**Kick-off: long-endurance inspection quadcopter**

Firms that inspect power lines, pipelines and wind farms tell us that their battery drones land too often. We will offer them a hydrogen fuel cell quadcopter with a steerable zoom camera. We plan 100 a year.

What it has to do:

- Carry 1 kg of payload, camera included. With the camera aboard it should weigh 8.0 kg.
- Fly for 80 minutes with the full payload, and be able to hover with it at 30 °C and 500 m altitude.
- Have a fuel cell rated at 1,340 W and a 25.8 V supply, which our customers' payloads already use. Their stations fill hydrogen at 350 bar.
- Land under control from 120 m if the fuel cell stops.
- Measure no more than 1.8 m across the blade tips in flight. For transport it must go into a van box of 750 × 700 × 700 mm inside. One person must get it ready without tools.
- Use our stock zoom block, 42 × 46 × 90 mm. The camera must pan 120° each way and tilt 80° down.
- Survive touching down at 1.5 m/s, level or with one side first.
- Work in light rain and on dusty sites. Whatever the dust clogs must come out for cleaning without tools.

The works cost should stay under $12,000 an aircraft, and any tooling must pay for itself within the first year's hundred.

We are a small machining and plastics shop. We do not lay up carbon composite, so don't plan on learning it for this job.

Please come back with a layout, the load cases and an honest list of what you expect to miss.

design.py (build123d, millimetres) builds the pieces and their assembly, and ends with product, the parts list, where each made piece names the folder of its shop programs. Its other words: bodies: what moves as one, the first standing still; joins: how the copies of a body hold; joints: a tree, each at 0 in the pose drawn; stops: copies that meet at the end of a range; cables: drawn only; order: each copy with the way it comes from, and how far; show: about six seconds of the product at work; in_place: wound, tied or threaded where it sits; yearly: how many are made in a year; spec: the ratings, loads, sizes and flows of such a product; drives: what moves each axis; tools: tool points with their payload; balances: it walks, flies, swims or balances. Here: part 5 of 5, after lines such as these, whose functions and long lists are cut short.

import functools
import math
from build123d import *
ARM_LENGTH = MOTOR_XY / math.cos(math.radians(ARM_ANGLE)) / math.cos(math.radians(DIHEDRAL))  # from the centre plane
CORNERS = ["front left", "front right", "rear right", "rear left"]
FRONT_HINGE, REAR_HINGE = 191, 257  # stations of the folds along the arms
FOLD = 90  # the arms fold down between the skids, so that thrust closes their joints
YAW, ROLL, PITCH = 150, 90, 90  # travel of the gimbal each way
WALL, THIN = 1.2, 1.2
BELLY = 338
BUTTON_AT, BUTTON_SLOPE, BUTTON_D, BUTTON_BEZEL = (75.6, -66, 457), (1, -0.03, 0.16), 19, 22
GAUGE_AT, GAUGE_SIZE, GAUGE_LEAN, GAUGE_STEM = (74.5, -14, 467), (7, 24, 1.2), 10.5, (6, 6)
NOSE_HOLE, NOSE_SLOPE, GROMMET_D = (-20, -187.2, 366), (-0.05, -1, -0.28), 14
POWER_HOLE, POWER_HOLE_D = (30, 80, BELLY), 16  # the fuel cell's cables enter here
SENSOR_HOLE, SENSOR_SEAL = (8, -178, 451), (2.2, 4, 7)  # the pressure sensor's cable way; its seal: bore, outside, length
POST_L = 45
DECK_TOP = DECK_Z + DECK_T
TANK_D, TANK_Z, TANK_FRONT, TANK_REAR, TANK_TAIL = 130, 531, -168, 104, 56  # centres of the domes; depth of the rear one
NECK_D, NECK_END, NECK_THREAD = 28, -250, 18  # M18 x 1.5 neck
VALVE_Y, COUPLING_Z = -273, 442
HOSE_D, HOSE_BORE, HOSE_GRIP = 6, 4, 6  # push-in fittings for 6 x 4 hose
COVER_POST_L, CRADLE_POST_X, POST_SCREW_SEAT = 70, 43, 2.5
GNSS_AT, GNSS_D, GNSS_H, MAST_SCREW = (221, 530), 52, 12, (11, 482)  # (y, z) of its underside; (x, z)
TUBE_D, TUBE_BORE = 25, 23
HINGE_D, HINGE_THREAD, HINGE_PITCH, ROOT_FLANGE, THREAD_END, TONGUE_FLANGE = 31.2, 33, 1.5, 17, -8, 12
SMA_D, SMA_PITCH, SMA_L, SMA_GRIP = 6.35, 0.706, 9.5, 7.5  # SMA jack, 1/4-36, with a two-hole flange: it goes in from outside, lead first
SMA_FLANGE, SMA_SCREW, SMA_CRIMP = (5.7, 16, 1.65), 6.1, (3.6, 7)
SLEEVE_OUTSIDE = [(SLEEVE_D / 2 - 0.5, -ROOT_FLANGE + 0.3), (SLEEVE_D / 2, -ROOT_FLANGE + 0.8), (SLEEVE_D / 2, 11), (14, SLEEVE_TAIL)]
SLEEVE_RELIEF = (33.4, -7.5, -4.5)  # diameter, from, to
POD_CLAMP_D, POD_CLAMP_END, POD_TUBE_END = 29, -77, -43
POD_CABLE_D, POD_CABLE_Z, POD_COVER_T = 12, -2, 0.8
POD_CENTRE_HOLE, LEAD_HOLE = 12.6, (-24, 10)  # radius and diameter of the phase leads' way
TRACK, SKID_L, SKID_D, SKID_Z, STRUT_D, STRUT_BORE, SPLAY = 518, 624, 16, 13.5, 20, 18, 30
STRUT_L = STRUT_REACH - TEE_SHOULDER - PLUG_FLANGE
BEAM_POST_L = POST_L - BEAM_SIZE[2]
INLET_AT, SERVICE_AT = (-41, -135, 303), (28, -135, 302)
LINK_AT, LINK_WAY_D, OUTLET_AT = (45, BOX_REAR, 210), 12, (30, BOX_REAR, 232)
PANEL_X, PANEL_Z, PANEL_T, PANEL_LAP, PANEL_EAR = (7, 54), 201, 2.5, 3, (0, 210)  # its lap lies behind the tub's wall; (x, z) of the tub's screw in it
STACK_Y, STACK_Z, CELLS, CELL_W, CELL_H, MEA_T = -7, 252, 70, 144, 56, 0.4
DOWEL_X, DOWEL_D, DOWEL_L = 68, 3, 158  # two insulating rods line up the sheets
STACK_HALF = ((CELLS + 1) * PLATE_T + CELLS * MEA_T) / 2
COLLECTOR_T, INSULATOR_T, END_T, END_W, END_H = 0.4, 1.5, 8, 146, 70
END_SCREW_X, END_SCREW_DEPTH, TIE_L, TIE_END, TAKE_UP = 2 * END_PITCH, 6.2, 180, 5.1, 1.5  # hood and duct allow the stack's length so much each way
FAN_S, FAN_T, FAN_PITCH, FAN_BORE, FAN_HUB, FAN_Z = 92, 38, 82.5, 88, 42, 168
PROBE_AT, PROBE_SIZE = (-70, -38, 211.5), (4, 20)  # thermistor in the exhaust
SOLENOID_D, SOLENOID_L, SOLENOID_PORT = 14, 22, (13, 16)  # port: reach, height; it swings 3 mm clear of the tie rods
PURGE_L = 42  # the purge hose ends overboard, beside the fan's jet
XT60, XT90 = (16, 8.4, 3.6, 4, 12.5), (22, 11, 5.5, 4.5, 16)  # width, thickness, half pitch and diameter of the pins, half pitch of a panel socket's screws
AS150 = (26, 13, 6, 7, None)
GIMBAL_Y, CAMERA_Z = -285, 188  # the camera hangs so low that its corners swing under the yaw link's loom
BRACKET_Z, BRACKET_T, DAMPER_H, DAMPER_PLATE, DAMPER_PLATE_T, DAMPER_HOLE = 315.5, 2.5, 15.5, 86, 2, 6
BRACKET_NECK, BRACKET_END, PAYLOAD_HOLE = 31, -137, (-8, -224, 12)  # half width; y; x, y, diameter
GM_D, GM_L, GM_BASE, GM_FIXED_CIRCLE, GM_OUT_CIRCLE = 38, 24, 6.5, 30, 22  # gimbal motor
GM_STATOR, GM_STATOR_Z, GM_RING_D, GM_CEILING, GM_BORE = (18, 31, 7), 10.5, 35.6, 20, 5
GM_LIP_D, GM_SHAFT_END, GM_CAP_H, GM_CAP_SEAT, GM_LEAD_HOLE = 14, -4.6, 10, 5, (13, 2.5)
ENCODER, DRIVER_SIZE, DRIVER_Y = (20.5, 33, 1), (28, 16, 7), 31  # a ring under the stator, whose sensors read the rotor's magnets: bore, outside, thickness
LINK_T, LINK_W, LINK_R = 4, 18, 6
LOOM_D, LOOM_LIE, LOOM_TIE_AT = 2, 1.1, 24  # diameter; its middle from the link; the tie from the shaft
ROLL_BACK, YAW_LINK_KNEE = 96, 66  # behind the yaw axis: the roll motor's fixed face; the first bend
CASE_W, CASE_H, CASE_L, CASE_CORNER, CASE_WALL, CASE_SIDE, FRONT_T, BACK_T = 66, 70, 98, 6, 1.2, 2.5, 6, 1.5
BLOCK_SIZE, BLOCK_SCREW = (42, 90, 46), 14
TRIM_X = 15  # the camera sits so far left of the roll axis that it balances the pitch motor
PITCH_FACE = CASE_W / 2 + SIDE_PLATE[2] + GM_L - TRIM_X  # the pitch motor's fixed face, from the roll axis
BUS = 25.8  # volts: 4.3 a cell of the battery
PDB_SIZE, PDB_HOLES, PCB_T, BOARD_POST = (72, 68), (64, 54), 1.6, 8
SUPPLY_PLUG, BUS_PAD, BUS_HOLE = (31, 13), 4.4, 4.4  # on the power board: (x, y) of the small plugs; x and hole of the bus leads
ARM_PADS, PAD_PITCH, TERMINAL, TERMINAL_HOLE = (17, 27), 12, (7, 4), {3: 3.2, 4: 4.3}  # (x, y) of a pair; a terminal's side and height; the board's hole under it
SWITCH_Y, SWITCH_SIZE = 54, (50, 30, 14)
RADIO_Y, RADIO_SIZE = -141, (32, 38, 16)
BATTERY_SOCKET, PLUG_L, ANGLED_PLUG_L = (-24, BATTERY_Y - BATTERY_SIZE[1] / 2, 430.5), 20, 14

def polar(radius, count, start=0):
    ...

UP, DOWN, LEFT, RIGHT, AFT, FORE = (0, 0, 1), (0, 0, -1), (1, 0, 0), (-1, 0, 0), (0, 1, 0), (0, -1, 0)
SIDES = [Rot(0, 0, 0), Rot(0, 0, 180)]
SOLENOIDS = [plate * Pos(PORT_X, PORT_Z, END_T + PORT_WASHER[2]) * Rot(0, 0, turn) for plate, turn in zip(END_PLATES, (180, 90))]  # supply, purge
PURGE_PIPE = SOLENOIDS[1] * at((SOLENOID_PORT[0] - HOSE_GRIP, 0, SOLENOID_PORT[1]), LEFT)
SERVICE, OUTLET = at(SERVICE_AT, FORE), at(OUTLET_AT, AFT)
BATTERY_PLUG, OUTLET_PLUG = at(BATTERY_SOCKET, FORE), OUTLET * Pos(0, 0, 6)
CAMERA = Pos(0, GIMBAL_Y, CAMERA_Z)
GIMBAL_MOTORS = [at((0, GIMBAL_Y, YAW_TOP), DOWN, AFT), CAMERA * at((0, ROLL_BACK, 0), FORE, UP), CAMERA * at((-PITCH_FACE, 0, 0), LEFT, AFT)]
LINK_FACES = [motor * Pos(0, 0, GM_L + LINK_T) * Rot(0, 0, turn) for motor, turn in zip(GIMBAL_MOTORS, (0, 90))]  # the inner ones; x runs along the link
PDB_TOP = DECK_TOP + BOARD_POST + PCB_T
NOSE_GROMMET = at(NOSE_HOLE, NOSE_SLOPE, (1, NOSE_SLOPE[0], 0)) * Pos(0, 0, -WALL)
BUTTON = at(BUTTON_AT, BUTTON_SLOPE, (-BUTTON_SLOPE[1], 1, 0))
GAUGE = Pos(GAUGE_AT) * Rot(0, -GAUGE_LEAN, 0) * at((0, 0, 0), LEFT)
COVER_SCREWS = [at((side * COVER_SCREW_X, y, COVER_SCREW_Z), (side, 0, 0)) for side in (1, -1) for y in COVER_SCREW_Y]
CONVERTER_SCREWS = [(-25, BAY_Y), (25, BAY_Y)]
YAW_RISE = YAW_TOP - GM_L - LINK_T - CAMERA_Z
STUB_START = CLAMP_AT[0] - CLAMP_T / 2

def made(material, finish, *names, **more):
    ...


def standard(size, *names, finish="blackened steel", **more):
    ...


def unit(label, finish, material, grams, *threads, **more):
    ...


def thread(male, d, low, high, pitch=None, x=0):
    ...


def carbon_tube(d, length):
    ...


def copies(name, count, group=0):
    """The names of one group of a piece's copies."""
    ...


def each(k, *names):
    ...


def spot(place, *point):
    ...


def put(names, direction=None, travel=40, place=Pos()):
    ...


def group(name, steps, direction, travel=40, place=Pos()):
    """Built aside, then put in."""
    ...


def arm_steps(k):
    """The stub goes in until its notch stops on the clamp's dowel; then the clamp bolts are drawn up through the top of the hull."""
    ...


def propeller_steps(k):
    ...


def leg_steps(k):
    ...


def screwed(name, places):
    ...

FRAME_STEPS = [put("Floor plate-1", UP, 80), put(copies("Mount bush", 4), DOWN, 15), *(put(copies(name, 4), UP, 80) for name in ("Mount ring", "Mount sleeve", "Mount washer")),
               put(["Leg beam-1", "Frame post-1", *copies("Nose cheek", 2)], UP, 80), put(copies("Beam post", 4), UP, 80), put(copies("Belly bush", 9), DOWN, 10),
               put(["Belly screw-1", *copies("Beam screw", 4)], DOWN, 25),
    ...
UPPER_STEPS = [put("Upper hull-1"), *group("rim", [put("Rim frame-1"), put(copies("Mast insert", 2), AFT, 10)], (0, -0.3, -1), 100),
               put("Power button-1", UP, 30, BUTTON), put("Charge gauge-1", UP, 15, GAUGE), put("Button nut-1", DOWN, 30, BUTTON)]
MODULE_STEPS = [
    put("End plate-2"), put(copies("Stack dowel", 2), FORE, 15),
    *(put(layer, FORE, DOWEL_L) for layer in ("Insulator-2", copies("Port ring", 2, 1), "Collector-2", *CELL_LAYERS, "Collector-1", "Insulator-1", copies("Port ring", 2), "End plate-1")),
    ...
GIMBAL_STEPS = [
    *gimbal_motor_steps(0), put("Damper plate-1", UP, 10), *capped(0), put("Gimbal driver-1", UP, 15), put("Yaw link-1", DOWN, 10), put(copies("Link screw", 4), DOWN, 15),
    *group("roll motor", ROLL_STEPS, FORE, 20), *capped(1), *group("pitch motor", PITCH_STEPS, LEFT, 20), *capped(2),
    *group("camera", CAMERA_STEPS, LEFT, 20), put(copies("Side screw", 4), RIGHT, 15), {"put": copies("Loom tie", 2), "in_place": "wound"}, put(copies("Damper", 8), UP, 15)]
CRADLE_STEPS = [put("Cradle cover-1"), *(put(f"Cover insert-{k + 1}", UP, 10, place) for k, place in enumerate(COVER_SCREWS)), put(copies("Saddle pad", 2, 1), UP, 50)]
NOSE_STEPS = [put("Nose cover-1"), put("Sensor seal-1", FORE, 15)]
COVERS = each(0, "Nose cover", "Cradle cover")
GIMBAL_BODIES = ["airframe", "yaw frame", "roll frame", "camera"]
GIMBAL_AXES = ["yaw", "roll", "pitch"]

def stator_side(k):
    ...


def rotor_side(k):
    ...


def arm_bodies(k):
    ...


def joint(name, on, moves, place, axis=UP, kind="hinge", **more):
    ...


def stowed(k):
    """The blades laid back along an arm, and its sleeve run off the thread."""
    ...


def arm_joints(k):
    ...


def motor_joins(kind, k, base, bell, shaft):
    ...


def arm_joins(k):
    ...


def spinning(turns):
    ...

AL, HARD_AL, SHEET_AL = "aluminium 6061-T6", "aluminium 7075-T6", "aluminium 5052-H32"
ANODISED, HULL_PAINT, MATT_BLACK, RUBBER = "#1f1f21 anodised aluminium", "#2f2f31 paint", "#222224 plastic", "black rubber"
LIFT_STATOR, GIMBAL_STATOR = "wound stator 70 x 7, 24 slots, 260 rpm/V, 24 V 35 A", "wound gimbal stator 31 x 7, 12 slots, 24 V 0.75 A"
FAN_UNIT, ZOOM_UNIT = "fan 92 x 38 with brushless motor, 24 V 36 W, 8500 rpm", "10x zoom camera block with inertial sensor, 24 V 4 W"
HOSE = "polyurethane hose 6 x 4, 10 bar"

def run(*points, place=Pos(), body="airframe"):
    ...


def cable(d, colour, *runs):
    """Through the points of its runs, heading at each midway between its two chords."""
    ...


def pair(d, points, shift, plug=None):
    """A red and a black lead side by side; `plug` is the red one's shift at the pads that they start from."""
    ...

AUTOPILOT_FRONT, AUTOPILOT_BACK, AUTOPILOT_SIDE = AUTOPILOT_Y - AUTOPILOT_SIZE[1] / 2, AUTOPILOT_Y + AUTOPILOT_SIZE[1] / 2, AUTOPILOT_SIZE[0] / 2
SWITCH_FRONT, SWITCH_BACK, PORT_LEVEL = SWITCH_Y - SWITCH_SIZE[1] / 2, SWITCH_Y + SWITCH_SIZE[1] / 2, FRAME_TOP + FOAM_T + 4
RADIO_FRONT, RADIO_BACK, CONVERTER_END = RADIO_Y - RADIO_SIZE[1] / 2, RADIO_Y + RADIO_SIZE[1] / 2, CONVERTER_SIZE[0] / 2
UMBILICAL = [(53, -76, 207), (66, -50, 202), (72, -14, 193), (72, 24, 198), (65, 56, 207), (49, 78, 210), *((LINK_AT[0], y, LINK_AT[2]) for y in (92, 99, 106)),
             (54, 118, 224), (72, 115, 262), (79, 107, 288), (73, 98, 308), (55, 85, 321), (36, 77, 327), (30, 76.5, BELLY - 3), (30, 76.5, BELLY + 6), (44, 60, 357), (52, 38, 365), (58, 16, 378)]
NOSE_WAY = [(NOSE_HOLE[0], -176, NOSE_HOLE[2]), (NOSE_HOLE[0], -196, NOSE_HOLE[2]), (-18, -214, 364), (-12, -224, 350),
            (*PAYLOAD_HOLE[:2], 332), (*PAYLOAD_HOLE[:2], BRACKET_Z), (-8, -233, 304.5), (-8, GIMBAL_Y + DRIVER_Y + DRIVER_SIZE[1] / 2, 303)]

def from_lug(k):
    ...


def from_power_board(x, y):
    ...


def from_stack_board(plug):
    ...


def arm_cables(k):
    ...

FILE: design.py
def gimbal_cables(k):
    """The loom enters a motor's cap, branches to the motor's own driver board, and goes on through its shaft."""
    motor, fixed, turning = GIMBAL_MOTORS[k], *GIMBAL_BODIES[k:k + 2]
    level = GM_CAP_H - THIN - 1.3
    cap, mouth, lead = -(LINK_T if k else DAMPER_PLATE_T) - level, GM_D / 2 + 4, GM_LEAD_HOLE[0]
    if k < 2:
        to_the_tie = [(x, 0, z) for x, z in ((0.4, -11), (-0.9, -5.1), (-0.3, -0.6), (1.9, 2.2), (5.2, 3.5), (11.6, 2.5), (17, 1.2), (LOOM_TIE_AT - 3, LOOM_LIE), (LOOM_TIE_AT + 3, LOOM_LIE))]
        round_the_edge = [[(3, 38, YAW_RISE - 2), (11.5, 54, YAW_RISE - 1.5), (12, 72, YAW_RISE + 2), (4, 90, YAW_RISE - 9), (0, 104, 46), (0, ROLL_BACK + LINK_T + level, mouth)],
                          [(x - PITCH_FACE, y, z) for x, y, z in ((13, 66.3, 1), (8, 64, 6), (3, 60, 11), (-5, 51, 11.5), (-11, 38, 2), (-LINK_T - level, mouth, 0))]][k]
        onward = [*run(*to_the_tie, place=LINK_FACES[k], body=turning), *run(*round_the_edge, place=CAMERA, body=turning)]
    else:
        onward = [*run((0, 0, GM_L - 3), (0, 0, GM_L + LINK_T), place=motor, body=turning), *run((TRIM_X - BLOCK_SIZE[0] / 2, 0, 0), place=CAMERA, body=turning)]
    return [cable(LOOM_D, "black", run((mouth, 0, cap), (9, 0, cap), (7, 0, cap), (2, 0, cap + 2), (0, 0, cap + 7), (0, 0, cap + 9), (0, 0, GM_BASE), place=motor, body=fixed), onward),
            *(cable(0.7, "black", run((lead + x, y, GM_BASE + ENCODER[2]), (lead + x, y, GM_STATOR_Z - 1.3), place=motor, body=fixed)) for x, y in polar(0.41, 3)),
            cable(1.2, "grey", run((mouth, 0, cap + 1.8), (lead + 4.5, 0, cap + 1.8), (lead, 0, cap + 6.3), (lead, 0, cap + level), (lead, 0, GM_BASE), place=motor, body=fixed))]


MODULE_CABLES = [
    # The cathodes face forward, so the rear collector is plus
    cable(4, "red", from_lug(1), run((0, 66, 205), (40, 64, 202), (60, 40, 194), (61, -12, 187), (60, -55, 184), (54, -78, 185), (CONVERTER_END, -85, 185))),
    cable(4, "black", from_lug(0), run((-57, -80, 174), (-CONVERTER_END, -81, 173))),
    *(cable(5, colour, run((CONVERTER_END, -79, 174), (56, -72, 175), (68, -50, 177), (68, 0, 181), (64, 40, 188), (44, 74, 198), place=Pos(side * 1.9, -side * 1.9, 0)),
            run((0, 19, -8), (0, XT90[1] / 2, -6.5), place=OUTLET * Pos(side * XT90[2], 0, 0))) for side, colour in ((1, "red"), (-1, "black"))),
    *pair(2.4, [(SERVICE_AT[0], SERVICE_AT[1] + 10, SERVICE_AT[2]), (28, -116, 300), (28, -111, 288), (29, -111, 268),
                (33, -101, 245), (41, -95, 226), (53, -86, 207), (53, -77, 190), (CONVERTER_END, -73, 185)], (1.4, 0, 0)),
    cable(2, "grey", run(*from_stack_board("converter"), (-35, -70, 206), (-47, -72, 204), (-54, -73, 194), (-49, -74, 184), (-CONVERTER_END, -74, 182))),
    *(cable(1, colour, run(*from_stack_board("stack"), place=Pos(0, shift, 0)), run(*way)) for colour, shift, way in (
        ("black", -2.5, [(-50, -84, 207), (-59, -80, 212), (-61, STACK_Y - STACK_HALF - COLLECTOR_T, 212.5)]),
        ("white", 0, [(-52, -86, 203), (-68, -87, 207), (-75.5, -76, 210), (-76, -60, 216), (-76.5, -16, 233), (-75, -7, 239), (-CELL_W / 2, STACK_Y + 0.35, 240)]),
        ("red", 2.5, [(-50, -77, 207), (-60, -67, 202), (-68, -52, 197), (-73, -12, 193), (-72, 40, 203), (-71, 57, 210), (-69, STACK_Y + STACK_HALF, 212)]))),
    *pair(1.2, [*from_stack_board("fan"), (13, -92, 205), (32, -78, 207), (48, -67, 205), (54, -50, 202), (52, -36, 203), (FAN_S / 2, -30, 204.5)], (0, 0, 0.7), (1, 0, 0)),
    *pair(1.2, [*from_stack_board("inlet"), (-24, -100, 210), (-8, -101.5, 228), (14, -102, 246), (44, -116, 264), (60, -118, 272), spot(SOLENOIDS[0], 0, 0, SOLENOID_L)], (0, 0.7, 0), (1, 0, 0)),
    *pair(1.2, [*from_stack_board("purge"), (36, -93, 208), (56, -83, 211), (70, -52, 207), (76, -14, 195), (76, 24, 202), (76.5, 62, 212), (76, 84, 227),
                spot(SOLENOIDS[1], 0, -SOLENOID_D / 2, SOLENOID_PORT[1])], (0, 0, 0.7), (1, 0, 0)),
    *pair(1, [*from_stack_board("sensor"), (-19, -93, 205), (-46, -88, 209), (-57, -72, 208), (-72, -58, 207), (-76, -44, 210), PROBE_AT], (0, 0, 0.6), (-1, 0, 0)),
    cable(3, "black", run(*from_stack_board("airframe"), *UMBILICAL), run((57, 12, 398), (44, 13, 410), *reversed(from_power_board(*SUPPLY_PLUG)))),
    cable(2, "grey", run(*from_stack_board("airframe"), *UMBILICAL, place=Pos(-2.55, 0, 0)), run((58, -4, 396), (57, -40, 420), (44, -64, 428), (AUTOPILOT_SIDE, -68, PORT_LEVEL))),
    cable(2, "white", run((CONVERTER_END, -81, 180), (50, -80, 181), (62, -68, 192)), run(*UMBILICAL[1:], place=Pos(2.55, 0, 0)),
          run((62, 8, 398), (59, 14, 419), (48, 30, 429), (35, 45, PORT_LEVEL), (SWITCH_SIZE[0] / 2, 47, PORT_LEVEL))),
]

FUSELAGE_CABLES = [
    *pair(5, [spot(OUTLET_PLUG, 0, -XT90[1] / 2, 7), spot(OUTLET_PLUG, 0, -14, 7), (48, 115, 264), (69, 113, 280), (73, 110, 294), (67, 105, 308), (52, 94, 319), (35, 84, 326),
              (30, 81, BELLY - 3), (30, 81, BELLY + 6), (23, 96, 360), (9, 110, 375), (5, 111, 390), (5, 102, 405), (6, 88, 418), (8, 79, 426), (8, SWITCH_BACK, PORT_LEVEL)],
          (2.6, 0, 0), (XT90[2], 0, 0)),
    *pair(6, [spot(BATTERY_PLUG, 0, 0, PLUG_L), spot(BATTERY_PLUG, 0, 0, PLUG_L + 8), (-17, 78, 428), (-15, SWITCH_BACK, PORT_LEVEL)], (3.2, 0, 0), (AS150[2], 0, 0)),
    *pair(6, [(0, SWITCH_FRONT, PORT_LEVEL), (0, 24, 427), (0, 6, 419), (0, 0, PDB_TOP + 6), (0, 0, PDB_TOP)], (BUS_PAD, 0, 0)),
    cable(2, "grey", run(spot(BATTERY_PLUG, 0, 4, PLUG_L), (-25, 88, 437), (-31, 60, 435), (-29, 10, 430), (-21, -28, 428), (-20, AUTOPILOT_BACK, PORT_LEVEL))),
    cable(2, "grey", run((-15, SWITCH_FRONT, PORT_LEVEL), (-15, AUTOPILOT_BACK, PORT_LEVEL))),
    *pair(1.4, [spot(BUTTON, 0, -8, -21), (56, -58, 436), (55, -20, 428), (50, 38, 427), (36, 54, PORT_LEVEL), (SWITCH_SIZE[0] / 2, 56, PORT_LEVEL)], (0, 0.6, 0.6)),
    *(cable(1, colour, run(spot(GAUGE, 0, 0, -GAUGE_STEM[1]), (58, -16, 461), (42, -40, 440), (33, -54, 430), (AUTOPILOT_SIDE, -56, PORT_LEVEL), place=Pos(0, shift, 0)))
      for colour, shift in (("red", 1.5), ("white", 0), ("black", -1.5))),
    *pair(1.6, [*from_power_board(SUPPLY_PLUG[0], -SUPPLY_PLUG[1]), (27, -15, 411), (23, -22, 422), (21, -32, PORT_LEVEL), (21, AUTOPILOT_BACK, PORT_LEVEL)], (1, 0, 0), (0, -1.2, 0)),
    *pair(1.6, [*from_power_board(-SUPPLY_PLUG[0], SUPPLY_PLUG[1]), (-28, 4, 411), (-22, -26, 415), (-4, -54, 410), (-3, -74, 399), (-3, -98, 392), (-3, RADIO_BACK, 391)], (1, 0, 0), (0, 1.2, 0)),
    cable(4, "black", run(*from_power_board(-SUPPLY_PLUG[0], -SUPPLY_PLUG[1]), (-42, -14, 410), (-56, -18, 398), (-58, -28, 378), (-48, -56, 365), (-36, -120, 366), (-29, -152, 366), *NOSE_WAY)),
    cable(1.6, "black", run((-10, AUTOPILOT_FRONT, PORT_LEVEL), (-10, -138, 424), (-8, -166, 403), (-10, -169, 377)), run(*NOSE_WAY, place=Pos(2.9, 0, 0))),
    cable(1.6, "black", run((-12, RADIO_FRONT, 397), (-14, -171, 393), (-21, -169, 376)), run(*NOSE_WAY, place=Pos(-2.9, 0, 0))),
    cable(2.4, "grey", run((0, RADIO_Y + 6, DECK_TOP + RADIO_SIZE[2]), (0, RADIO_Y + 7, 416), (0, -118, 427), (0, AUTOPILOT_FRONT, PORT_LEVEL))),
    cable(2, "black", run((0, *GNSS_AT), (0, 198, 489), (0, 190, MAST_SCREW[1]), (0, 182, MAST_SCREW[1]), (0, 174, MAST_SCREW[1]), (7, 166, 478), (26, 158, 460), (34, 125, 445), (33, 60, 436), (30, 10, 432),
                          (17, -28, 429), (16, AUTOPILOT_BACK, PORT_LEVEL))),
    *(cable(1, "black", run((38, VALVE_Y + 7, TANK_Z), (38, -240, 524), (32, -213, 489), (16, -196, 460), *(spot(Pos(SENSOR_HOLE), 0, y, 0) for y in (-6, 0, 7, 13)),
                            (9, -148, 444), (10, -118, 431), (10, AUTOPILOT_FRONT, PORT_LEVEL), place=Pos(x, 0, z))) for x, z in polar(0.58, 3)),
]

product = {
    "name": "Hydrogen fuel cell quadcopter",
    "yearly": 100,
    "pieces": {
        **made("ASA", HULL_PAINT, "Lower hull", "Upper hull"),
        **made("PA12", HULL_PAINT, "Nose cover", "Cradle cover"),
        **made("PA12", MATT_BLACK, "Lap strip", "Rim frame", "GNSS mast", "Battery tray", "Aerial clip", "Cell tub", "Tub front", "Cell hood", "Socket panel", "Filter frame",
               "Fan duct", "Board tray", "Motor cap", "Camera front"),
        **made(AL, "aluminium", "Floor plate", "Arm clamp", "Leg shim", "Bearing spacer", "Gimbal spacer", "Nose cheek"),
        **made(SHEET_AL, ANODISED, "Yaw link", "Roll link"),
        **made(AL, ANODISED, "Motor pod", "Pod cover", "Motor base", "Motor bell", "Hub plate", "Hub cap", "Skid tee", "Nose bracket", "Nose rib", "Damper plate",
               "Belly bush", "Gimbal base", "Gimbal bell", "Side plate", "Camera back"),
        **made("aluminium 6063-T6", ANODISED, "Camera case"),
        **made(HARD_AL, ANODISED, "Hinge tongue", "Leg socket", "Strut plug", "Leg beam", "End plate", "Deck", "Top deck"),
        **made(HARD_AL, ANODISED, "Hinge root", threads=[thread(True, HINGE_THREAD, -ROOT_FLANGE, THREAD_END, HINGE_PITCH)]),
        **made(HARD_AL, ANODISED, "Lock sleeve", threads=[thread(False, HINGE_THREAD, SLEEVE_OUTSIDE[0][1], SLEEVE_RELIEF[1], HINGE_PITCH)]),
        **made("stainless steel 420", "stainless steel", "Motor shaft"),
        **made("stainless steel 303", "stainless steel", "Gimbal shaft", "Blade sleeve"),
        **made("PA6-GF30", "#2a2b2e plastic", "Blade CW", "Blade CCW"),
        **made("rubber EPDM", RUBBER, "Skid cap"),
        **made("foam", "dark grey foam", "Air filter", "Saddle pad"),  # open-cell polyether in the filter, EPDM sponge in the pads
        **made("copper", "gold", "Collector"),
        **made("acetal (POM)", "white plastic", "Insulator"),
        **made("FR4", "green plastic", "Power board", "Stack board"),
        **standard("ISO7380 M2.5x5", "Side screw"),
        **standard("ISO7380 M2.5x6", "Pod screw", "Pitch screw", "Back screw"),
        **standard("ISO7380 M2.5x8", "Link screw"),
        **standard("ISO7380 M2.5x12", "Cap screw"),
        **standard("ISO4762 M2.5x8", "Front screw"),
        **standard("ISO7380 M3x5", "Board screw"),
        **standard("ISO7380 M3x5", "Minus screw", finish="stainless steel"),
        **standard("ISO7380 M3x6", "Deck screw", "Post screw", "Duct screw", "Converter screw"),
        **standard("ISO7380 M3x8", "Cover screw", "Nose cover screw", "Cradle screw", "Motor screw", "Hood screw", "Rib screw"),
        **standard("ISO7380 M3x10", "Pinch screw", "Belly screw"),
        **standard("ISO7380 M3x12", "Mast screw"),
        **standard("ISO7380 M3x16", "Clip screw", "Blade screw"),
        **standard("ISO7380 M3x20", "Hub screw", "Beam screw"),
        **standard("ISO7380 M3x30", "Bracket screw"),
        **standard("ISO4762 M3x40", "Clamp bolt"),
        **standard("ISO4762 M3x45", "Fan screw"),
        **standard("ISO7380 M4x6", "Plus screw", finish="stainless steel"),
        **standard("ISO7380 M4x8", "Lug screw", finish="stainless steel"),
        **standard("ISO7380 M4x20", "Leg bolt"),
        **standard("ISO7380 M4x25", "Module bolt"),
        **standard("ISO4762 M4x30", "Leg screw"),
        **standard("TAPPING 2.2x6.5", "Jack screw"),
        **standard("TAPPING 2.9x9.5", "Tray screw", "Tub screw", "Panel screw", "Socket panel screw", "Stack board screw", "Hanger screw"),
        **standard("ISO10511 M3", "Clip nut", "Tie nut"),
        **standard("ISO10511 M4", "Lug nut"),
        **standard("CLINCH M3", "Clinch nut", finish="stainless steel"),  # the hardened kind, for sheet up to 90 HRB
        **standard("ISO2338 2x6", "Clamp key", "Stop pin", finish="stainless steel"),
        **standard("ISO2338 2x4", "Tongue key", "Pod key", finish="stainless steel"),
        **standard("DIN137 M8", "Wave washer", finish="stainless steel"),
        **standard("INSERT M3x6", "Cover insert", "Mast insert", "Fan insert", "Filter insert", finish="brass"),
        **standard("INSERT M4x6", "Module insert", finish="brass"),
        **standard("ORING 25x1.5", "Sleeve ring", finish=RUBBER),
        **standard("ORING 6x2", "Port ring", finish=RUBBER, material="rubber FKM"),
        **standard("BEARING 696", "Lift bearing outer", "Lift bearing inner", finish="steel"),
        **standard("BEARING 688", "Gimbal bearing outer", "Gimbal bearing inner", finish="steel"),
        "Lift circlip": unit("shaft circlip DIN 471 6 x 0.7, groove 5.7 x 0.8", "blackened steel", "spring steel", 0.14, flexible=True),
        "Gimbal circlip": unit("shaft circlip DIN 471 8 x 0.8, groove 7.6 x 0.9", "blackened steel", "spring steel", 0.22, flexible=True),
        "Lift shim": unit("shim washer 6 x 8 x 0.5", "steel", "steel", 0.08),
        "Gimbal shim": unit("shim washer 8 x 10 x 0.5", "steel", "steel", 0.11),
        "Lift spring": unit("crest-to-crest wave spring 6 x 8, free length 3, 15 N at 2", "stainless steel", "stainless steel", 0.12),
        "Gimbal spring": unit("crest-to-crest wave spring 8 x 10, free length 3, 18 N at 2", "stainless steel", "stainless steel", 0.16),
        "Blade washer": unit("ptfe washer M8, 8.4 x 16 x 1.6", "white plastic", "PTFE", 0.5),
        "Port washer": unit("ptfe washer M5, 5.3 x 10 x 1", "white plastic", "PTFE", 0.12),
        "Hinge pin": unit("hardened dowel pin 4 m6 x 18, stainless, ISO 8734", "stainless steel", "stainless steel 440C", 1.8),
        "Tie rod": unit(f"threaded rod M3 x {TIE_L}, titanium grade 5", "stainless steel", "titanium", 4.5, thread(True, 3, 0, -TIE_L)),
        "Spring pack": unit("disc springs DIN 2093 8 x 3.2 x 0.5, pack of 4 pairs, free length 4.8", "blackened steel", "spring steel", 1.35),
        "Stack dowel": unit(f"glass fibre rod {DOWEL_D} x {DOWEL_L}", "white plastic", "glass fibre", 2.1),
        "Filter screw": unit("knurled thumb screw DIN 464 M3x8, aluminium, with locking patch", ANODISED, "aluminium", 1.2, thread(True, 3, 0, -8)),
        **{name: unit(f"hexagon standoff M3 x {length}, aluminium", "aluminium", "aluminium", round(0.064 * length, 1), thread(False, 3, 0, 8), thread(False, 3, length, length - 8))
           for name, length in (("Frame post", POST_L), ("Cradle post", POST_L), ("Beam post", BEAM_POST_L))},
        "Board post": unit("hexagon standoff M3 x 8, aluminium", "aluminium", "aluminium", 0.4, thread(False, 3, 0, BOARD_POST)),
        "Cover post": unit("hexagon standoff M3 x 70, male-female, aluminium", "aluminium", "aluminium", 4.9, thread(True, 3, 0, -6), thread(False, 3, COVER_POST_L, COVER_POST_L - 8)),
        **{name: unit(f"open rubber grommet, {hole} mm hole, {inner} mm bore, {groove} mm groove", RUBBER, "rubber", grams, flexible=True) for name, hole, inner, groove, grams in (
            ("Grommet", GROMMET_D, 10, WALL, 0.7), ("Belly grommet", POWER_HOLE_D, 12, WALL, 0.8), ("Link grommet", LINK_WAY_D, 8, PANEL_T, 0.6),
            ("Pod grommet", POD_CABLE_D, 8, 2.2, 0.6), ("Bracket grommet", PAYLOAD_HOLE[2], 8, 2.5, 0.6), ("Lead grommet", LEAD_HOLE[1], 7, 4, 0.5))},
        "Sensor seal": unit("silicone cable seal 4 x 2.2, 7 long", RUBBER, "silicone", 0.08),
        "Tube bush": unit("split nylon cable bush for a 23 mm hole", "black plastic", "PA6", 0.4),
        "Coax liner": unit("ptfe cable bush 5 x 4.2, 4 long", "white plastic", "PTFE", 0.05),
        "Loom liner": unit("ptfe cable bush 5 x 4, 34 long", "white plastic", "PTFE", 0.52),
        "Loom tie": unit("nylon cable tie 2.5 x 100", "black plastic", "PA6", 0.2, flexible=True),
        "Lead liner": unit("ptfe cable bush 2.5 x 1.7, 8 long", "white plastic", "PTFE", 0.05),
        "Mount bush": unit("rubber isolator bush 14 x 10, spigot 8 x 2.7, bore 5", RUBBER, "rubber", 1.7),
        "Mount ring": unit("rubber isolator ring 14 x 4, bore 5", RUBBER, "rubber", 0.6),
        "Mount sleeve": unit("spacer sleeve 5 x 4.2, 16.7 long, stainless", "stainless steel", "stainless steel", 0.8),
        "Mount washer": unit("large washer ISO 7093 M4, 4.3 x 12 x 1", "stainless steel", "stainless steel", 0.8),
        "Drop pin": unit("gimbal anti-drop pin 2.4 x 27", "black plastic", "PA6", 0.25),
        "Drop cap": unit("push-on cap for a 2.4 mm anti-drop pin", "black plastic", "PA6", 0.1),
        "Cylinder strap": unit("rubber-faced hook-and-loop cinch strap 12 mm", "black fabric", "fabric", 6, flexible=True),
        "Damper": unit("gimbal damper ball 15 x 15.5 for 6 mm holes", RUBBER, "silicone", 1.4),
        "Front stub": carbon_tube(TUBE_D, FRONT_HINGE - ROOT_FLANGE - STUB_START),
        "Rear stub": carbon_tube(TUBE_D, REAR_HINGE - ROOT_FLANGE - STUB_START),
        "Front tube": carbon_tube(TUBE_D, ARM_LENGTH + POD_TUBE_END - FRONT_HINGE - TONGUE_FLANGE),
        "Rear tube": carbon_tube(TUBE_D, ARM_LENGTH + POD_TUBE_END - REAR_HINGE - TONGUE_FLANGE),
        "Strut": carbon_tube(STRUT_D, STRUT_L),
        "Skid": carbon_tube(SKID_D, SKID_L),
        "Lift stator": unit(LIFT_STATOR, "steel", "electrical steel", 87),
        "Lift winding": unit(LIFT_STATOR, "copper", "copper", 44),
        "Lift magnets": unit("rotor magnet ring 77.5 x 9, 28 poles, neodymium in a steel yoke", "steel", "steel", 47),
        "Speed controller": unit("potted sensorless brushless speed controller, 6S 40 A", "black plastic", "epoxy", 24),
        "Thermal pad": unit("thermally conductive adhesive pad 52 x 24 x 1", "grey plastic", "acrylic", 2),
        "Gimbal stator": unit(GIMBAL_STATOR, "steel", "electrical steel", 15),
        "Gimbal winding": unit(GIMBAL_STATOR, "copper", "copper", 8),
        "Gimbal magnets": unit("rotor magnet ring 35.6 x 8, 14 poles, neodymium in a steel yoke", "steel", "steel", 11.4),
        "Encoder": unit("ring encoder board 33 mm, two linear Hall sensors, with motor driver 24 V 1 A and CAN bus", "green plastic", "FR4", 1.8),
        "Gimbal driver": unit("three-axis gimbal controller with CAN bus and video socket, 24 V 1 W", "black plastic", "ABS", 6),
        "Zoom block": unit(ZOOM_UNIT, "black plastic", "PC", 140, *(thread(False, 2.5, -CASE_L / 2, 6 - CASE_L / 2, x=x) for x in (-BLOCK_SCREW, BLOCK_SCREW))),
        "Zoom lens": unit(ZOOM_UNIT, "#7a3f8c plastic", "glass", 2),
        "Hydrogen cylinder": unit("carbon-wrapped hydrogen cylinder 4 L, 350 bar, M18 x 1.5 neck", "gloss black paint", "carbon fibre", 1700,
                                  thread(False, NECK_THREAD, NECK_END - TANK_FRONT, NECK_END - TANK_FRONT + 15, 1.5)),
        "Regulator": unit("hydrogen cylinder valve and regulator, 350 to 0.55 bar, with pressure sensor 5 V and thermal relief", "#dedfe2 anodised aluminium", "aluminium", 200,
                          {"male": True, "d": NECK_THREAD, "pitch": 1.5, "from": [0, NECK_END - VALVE_Y, 0], "to": [0, NECK_END - VALVE_Y + 14, 0]}),
        "Supply hose": unit(HOSE, "#e4e2dc plastic", "TPU", 4.5, flexible=True, tube=HOSE_D),
        "Feed hose": unit(HOSE, "#e4e2dc plastic", "TPU", 2.9, flexible=True, tube=HOSE_D),
        "Purge hose": unit(HOSE, "#e4e2dc plastic", "TPU", 0.8, flexible=True, tube=HOSE_D),
        "Inlet union": unit("push-in bulkhead union for 6 mm hose, M10 x 1", "aluminium", "aluminium", 6, thread(True, 10, 0, -10, 1)),
        "Union nut": unit("bulkhead nut M10 x 1", "aluminium", "aluminium", 0.6, thread(False, 10, 0, 3, 1)),
        "Solenoid valve": unit("solenoid valve for hydrogen, normally closed, 24 V 2 W, M5", "stainless steel", "stainless steel", 18, thread(True, 5, 0, -6)),
        "Bipolar plate": unit(f"open-cathode bipolar plate {CELL_W} x {CELL_H}, coated titanium foil, with seals", "dark grey paint", "titanium", 7.9),
        "Membrane": unit(f"membrane electrode assembly {CELL_W} x {CELL_H}, framed", "black plastic", "PEN", 3),
        "Fan frame": unit(FAN_UNIT, "black plastic", "PBT-GF30", 120),
        "Fan rotor": unit(FAN_UNIT, "black plastic", "PBT-GF30", 70),
        "Converter": unit("air-cooled fuel cell DC-DC converter, 30-70 V to 25.8 V 60 A, 98% efficient, with 50 A input fuse, enable and current limit inputs, current output, "
                          "battery shunt input for a 2 A charge limit, and switched 10 A service terminals", "aluminium", "aluminium", 110,
                          *(thread(False, 3, 0, 6, x=x) for x, _ in CONVERTER_SCREWS)),
        "Thermistor": unit("thermistor probe 10k, 4 x 20", "black plastic", "epoxy", 0.5),
        "Cable lug": unit("crimp ring terminal M4, yellow, 4-6 mm2", "yellow plastic", "copper", 1.7),
        **{f"{pole} terminal": unit(f"solder-in screw terminal M{d} for circuit boards, 50 A", "zinc steel", "brass", grams, thread(False, d, 0, TERMINAL[1]))
           for pole, d, grams in (("Plus", 4, 1.4), ("Minus", 3, 1.6))},
        **{f"{pole} lug": unit(f"uninsulated narrow ring lug M{d}, 1.5 mm2", "zinc steel", "copper", 0.6) for pole, d in (("Plus", 4), ("Minus", 3))},
        "Arm fuse": unit("surface-mount fuse 40 A, 10.1 x 3.1", "white plastic", "FR4", 0.3),
        "Service socket": unit("XT60 panel socket, 60 A", "#7d1f1f plastic", "PA6", 7),
        "Power socket": unit("XT90 panel socket, 90 A", "black plastic", "PA6", 11),
        "Power plug": unit("XT90 angled cable plug, 90 A", "black plastic", "PA6", 8),
        "Battery plug": unit("AS150U cable plug with four signal pins, 150 A", "black plastic", "PA6", 13),
        "Battery": unit("high-voltage lithium battery 6S 22.8 V 1050 mAh 100C, with protection, thermistor, charge data and AS150U socket", "#30343c plastic", "lithium polymer", 195),
        "Battery strap": unit("hook-and-loop strap 20 mm", "black fabric", "fabric", 3, flexible=True),
        "Main switch": unit("electronic main switch with fuse and shunts for load and battery current, 24 V 150 A", "black plastic", "epoxy", 26),  # solid-state: the power button works it
        "Power button": unit("latching push button 19 mm, 24 V 1 A", "#3a3a3c anodised aluminium", "aluminium", 9, thread(True, BUTTON_D, 0, -16, 1)),
        "Button nut": unit("panel nut M19 x 1", "aluminium", "aluminium", 1, thread(False, BUTTON_D, 0, 2.5, 1)),
        "Charge gauge": unit("four-lamp charge gauge with serial data input, 5 V 0.2 W", "#4a4d52 plastic", "PC", 2),
        "Autopilot": unit("autopilot with inertial sensors and barometer, 5 V 2.5 W", "#3a3a3c plastic", "ABS", 36),
        "Autopilot foam": unit("self-adhesive damping foam 50 x 44 x 3", "grey foam", "foam", 0.6),
        "Radio": unit("video and command radio, four aerial ports, 12 V 6 W", "aluminium", "aluminium", 32),
        "Aerial": unit("whip aerial 2.4 GHz, 214 mm, SMA plug", "black plastic", "TPE", 11, thread(False, SMA_D, 0, SMA_GRIP, SMA_PITCH)),
        "Aerial jack": unit("SMA two-hole flange jack, crimped to a 1.4 mm coaxial lead", "gold", "brass", 3, thread(True, SMA_D, SMA_FLANGE[2], SMA_FLANGE[2] + SMA_L, SMA_PITCH)),
        "GNSS receiver": unit("satellite receiver and compass, 5 V 0.5 W", "#4a4c50 plastic", "ABS", 24),
    },
    "bodies": {
        "airframe": ["Lower hull-1"],
        **{name: members for k in range(4) for name, members in arm_bodies(k).items()},
        "yaw frame": [*rotor_side(0), "Yaw link-1", *copies("Link screw", 4), "Loom tie-1", *stator_side(1)],
        "roll frame": [*rotor_side(1), "Roll link-1", *copies("Link screw", 4, 1), "Loom tie-2", *stator_side(2)],
        "camera": [*rotor_side(2), *each(0, "Side plate", "Camera case", "Camera front", "Camera back", "Zoom block", "Zoom lens"),
                   *copies("Pitch screw", 4), *copies("Side screw", 4), *copies("Front screw", 4), *copies("Back screw", 6)],
        "fan": ["Fan rotor-1"],
    },
    "joins": [
        *(join for k in range(4) for join in arm_joins(k)),
        *(join for k in range(3) for join in motor_joins("Gimbal", k, *each(k, "Gimbal base", "Gimbal bell", "Gimbal shaft"))),
        *([*each(k, "Encoder", "Gimbal base"), "glue"] for k in range(3)),
        *([*each(k, *pair), "press"] for k in range(3) for pair in (("Loom liner", "Gimbal shaft"), ("Lead liner", "Gimbal base"))),
        *([*each(k, *pair), "glue"] for k in range(2) for pair in (("Strut", "Skid tee"), ("Skid", "Skid tee"), ("Strut plug", "Strut"))),
        *([name, "Lower hull-1", "glue"] for name in copies("Lap strip", 2)),
        *([name, "Power board-1", "solder"] for piece in ("Plus terminal", "Minus terminal", "Arm fuse") for name in copies(piece, 4)),
        *([name, f"{host}-{k + 1}", "press"] for piece, host, count in (("Skid cap", "Skid", 2), ("Stop pin", "Gimbal base", 3)) for k in range(count) for name in copies(piece, 2, k)),
        *([name, cover, "glue"] for k, cover in enumerate(COVERS) for name in copies("Saddle pad", 2, k)),
        *([f"Cylinder strap-{k + 1}", held, "tie"] for k, cover in enumerate(COVERS) for held in (cover, "Hydrogen cylinder-1")),
        *([name, f"{host}-1", "press"] for piece, count, host in (("Cover insert", 4, "Cradle cover"), ("Mast insert", 2, "Rim frame"), ("Filter insert", 1, "Cell hood"),
                                                                 ("Module insert", 4, "Cell hood"), ("Fan insert", 4, "Fan duct"), ("Clinch nut", 16, "Deck"),
                                                                 ("Sensor seal", 1, "Nose cover")) for name in copies(piece, count)),
        *([name, plate, "snap"] for name in copies("Damper", 8) for plate in ("Nose bracket-1", "Damper plate-1")),
        *([*each(k, "Drop cap", "Drop pin"), "press"] for k in range(2)), *([name, "End plate-2", "glue"] for name in copies("Stack dowel", 2)),
        *([*each(0, *pair), "glue"] for pair in (("GNSS receiver", "GNSS mast"), ("Charge gauge", "Upper hull"), ("Autopilot foam", "Top deck"), ("Autopilot", "Autopilot foam"),
                                                 ("Main switch", "Top deck"), ("Radio", "Deck"), ("Gimbal driver", "Damper plate"), ("Thermistor", "Fan duct"),
                                                 ("Zoom lens", "Zoom block"), ("Air filter", "Filter frame"), ("Rim frame", "Upper hull"), ("Tub front", "Cell tub"))),
        ["Loom tie-1", "Yaw link-1", "tie"], ["Loom tie-2", "Roll link-1", "tie"],
        ["Battery strap-1", "Battery tray-1", "tie"], ["Battery plug-1", "Battery-1", "press"], ["Power plug-1", "Power socket-1", "press"],
        ["Supply hose-1", "Regulator-1", "press"], ["Supply hose-1", "Inlet union-1", "press"], ["Feed hose-1", "Inlet union-1", "press"],
        ["Feed hose-1", "Solenoid valve-1", "press"], ["Purge hose-1", "Solenoid valve-2", "press"],
    ],
    "joints": [
        *(one for k in range(4) for one in arm_joints(k)),
        *(joint(name, GIMBAL_BODIES[k], GIMBAL_BODIES[k + 1], GIMBAL_MOTORS[k], range=[-reach, reach]) for k, (name, reach) in enumerate(zip(GIMBAL_AXES, (YAW, ROLL, PITCH)))),
        joint("fan", "airframe", "fan", Pos(0, STACK_Y, FAN_Z)),
    ],
    "stops": [
        *({"joint": f"{corner} fold", "at": angle, "between": each(k, "Hinge tongue", "Hinge root")} for k, corner in enumerate(CORNERS) for angle in (0, FOLD)),
        *({"joint": name, "at": side * reach, "between": [f"Gimbal bell-{k + 1}", pin]} for k, (name, reach) in enumerate(zip(GIMBAL_AXES, (YAW, ROLL, PITCH)))
          for side, pin in zip((-1, 1), copies("Stop pin", 2, k))),
    ],
    # A rotor hovers at 3300 rpm and 0.58 N m, and gives twice that thrust at 4700 rpm, for which its motor needs 20.5 V
    "drives": [
        *({"joint": f"{corner} rotor", "by": each(k, "Lift stator", "Lift magnets"), "rated": 0.7, "peak": 1.2, "speed": 28200} for k, corner in enumerate(CORNERS)),
        *({"joint": name, "by": each(k, "Gimbal stator", "Gimbal magnets"), "rated": 0.1, "peak": 0.2, "speed": 120} for k, name in enumerate(GIMBAL_AXES)),
        {"joint": "fan", "by": ["Fan frame-1", "Fan rotor-1"], "rated": 0.025, "peak": 0.04, "speed": 51000},
    ],
    "tools": [{"on": "Nose bracket-1", "at": [0, GIMBAL_Y, BRACKET_Z], "payload_kg": 1}],  # the gimbal camera counts toward this rating
    "balances": True,
    # Rails: stack, 38 to 68 V, 38 A at most, to the converter and its 50 A fuse. Bus, 25.8 V, 130 A at full thrust: 55 A from the converter by an XT90 and 10 AWG,
    #   75 A from the battery by an AS150U and 8 AWG; they join at the main switch and its 150 A fuse, whose 8 AWG leads are soldered into the power board.
    #   On the board each arm has a 40 A fuse before its plus terminal; full thrust takes 33 A an arm.
    #   The board gives 12 V 3 A for the radio alone, 5 V 3 A for the autopilot, and two outlets of the bus with a 3 A fuse each, for gimbal and stack board.
    #   Their JST XH plugs have two ways for the bus, three for 12 V and four for 5 V, so no lead enters a socket of more than its own voltage
    # Battery: the bus holds it at 4.3 V a cell, 95% full, and the stack's surplus recharges it. A sense cable from its shunt in the main switch lets the converter
    #   limit the charge to 2 A. Alone it hovers the loaded aircraft for 65 s; the autopilot then descends at once, at 4 m/s and slower near the ground: 38 s from 120 m.
    # Off: the button opens the main switch. That stops the drives and the stack board, so the inlet valve shuts, and the converter and the front socket go dead.
    # Lift motors: a 40 A controller in each pod, on a 16 AWG pair with ring lugs from the power board and a signal lead from the autopilot; three 16 AWG phase leads.
    #   The leads of an arm have 20 mm of slack inside its tube for the fold, and are drawn straight
    # Gimbal, 2.5 A at most: each motor has its driver on its encoder board, so the loom in the hollow shafts is only 24 V, a CAN pair and a micro-coaxial video lead.
    #   The gimbal driver passes commands from the autopilot, and video to the radio. The loom is drawn from the yaw motor's cap on
    # Stack board: three transistors for fan, inlet valve and purge valve; enable and current limit to the converter. It reads the thermistor, the converter's current,
    #   and the stack's whole and half voltage, where a starved cell shows. It reports by the link cable. On heat or a weak cell it purges and lowers the current limit,
    #   and the aircraft lands on stack and battery together; only if the fault still grows does it take the load off and shut the hydrogen.
    # Autopilot: a cable each to battery data, the switch's shunt, receiver and radio; 5 V, ground and signal to the charge gauge and to the pressure sensor.
    # Radio: a coaxial lead from each aerial's jack, with a U.FL plug.
    # The small plugs of the bought units are not drawn
    "cables": [*MODULE_CABLES, *FUSELAGE_CABLES, *(one for k in range(4) for one in arm_cables(k)), *(one for k in range(3) for one in gimbal_cables(k))],
    "order": [
        put("Lower hull-1"), put("Grommet-1", UP, 10, NOSE_GROMMET), put("Belly grommet-1", DOWN, 10),
        *(put(each(k, "Lap strip"), (-0.2, 0, 1), 20, side) for k, side in enumerate(SIDES)), *FRAME_STEPS, *group("upper shell", UPPER_STEPS, UP, 90),
        *(step for k in range(4) for step in arm_steps(k)),
        *group("fuel cell module", MODULE_STEPS, DOWN, 30), put(copies("Module bolt", 4), UP, 180), put("Power plug-1", AFT, 10), *leg_steps(0), *leg_steps(1),
        *group("filter", [put("Filter frame-1"), put("Air filter-1", UP, 10)], AFT, 185), put("Filter screw-1", UP, 15),
        *group("gimbal", GIMBAL_STEPS, DOWN, 15), put(copies("Drop pin", 2), UP, 35), put(copies("Drop cap", 2), DOWN, 10),
        *group("cradle", CRADLE_STEPS, UP, 60), *screwed("Cover screw", COVER_SCREWS), put(copies("Cradle screw", 2), UP, 40),
        *group("nose", NOSE_STEPS, UP, 60), put(copies("Nose cover screw", 2), UP, 30), put(copies("Saddle pad", 2), UP, 50),
        *group("cylinder", [put("Hydrogen cylinder-1"), put("Regulator-1", FORE, 20)], UP, 70), {"put": copies("Cylinder strap", 2), "in_place": "wound"},
        {"put": ["Supply hose-1"], "in_place": "threaded"},
        put("GNSS mast-1", AFT, 20), put(copies("Mast screw", 2), AFT, 15), put("GNSS receiver-1", UP, 20),
        *(step for k in range(4) for step in propeller_steps(k)),
    ],
    "show": [
        {"move": {**spinning(2), "yaw": 60, "pitch": -40}, "seconds": 1.2, "steady": True},
        {"move": {**spinning(4), "yaw": -90, "roll": 25, "pitch": -80}, "seconds": 1.2, "steady": True},
        {"move": {**spinning(6), "yaw": 0, "roll": 0, "pitch": 0}, "seconds": 1.2, "steady": True},
        {"move": {name: value for k in range(4) for name, value in stowed(k).items()}, "seconds": 1},
        {"move": {f"{corner} fold": FOLD for corner in CORNERS}, "seconds": 1.5},
    ],
    "spec": {"grams": 8000, "volts": BUS, "watts": 1340,
             "flows": [{"of": "hydrogen", "bar": 0.55, "in": [0, VALVE_Y, COUPLING_Z + 20], "out": spot(PURGE_PIPE, 0, 0, PURGE_L - 2), "bore": 2}]},
}
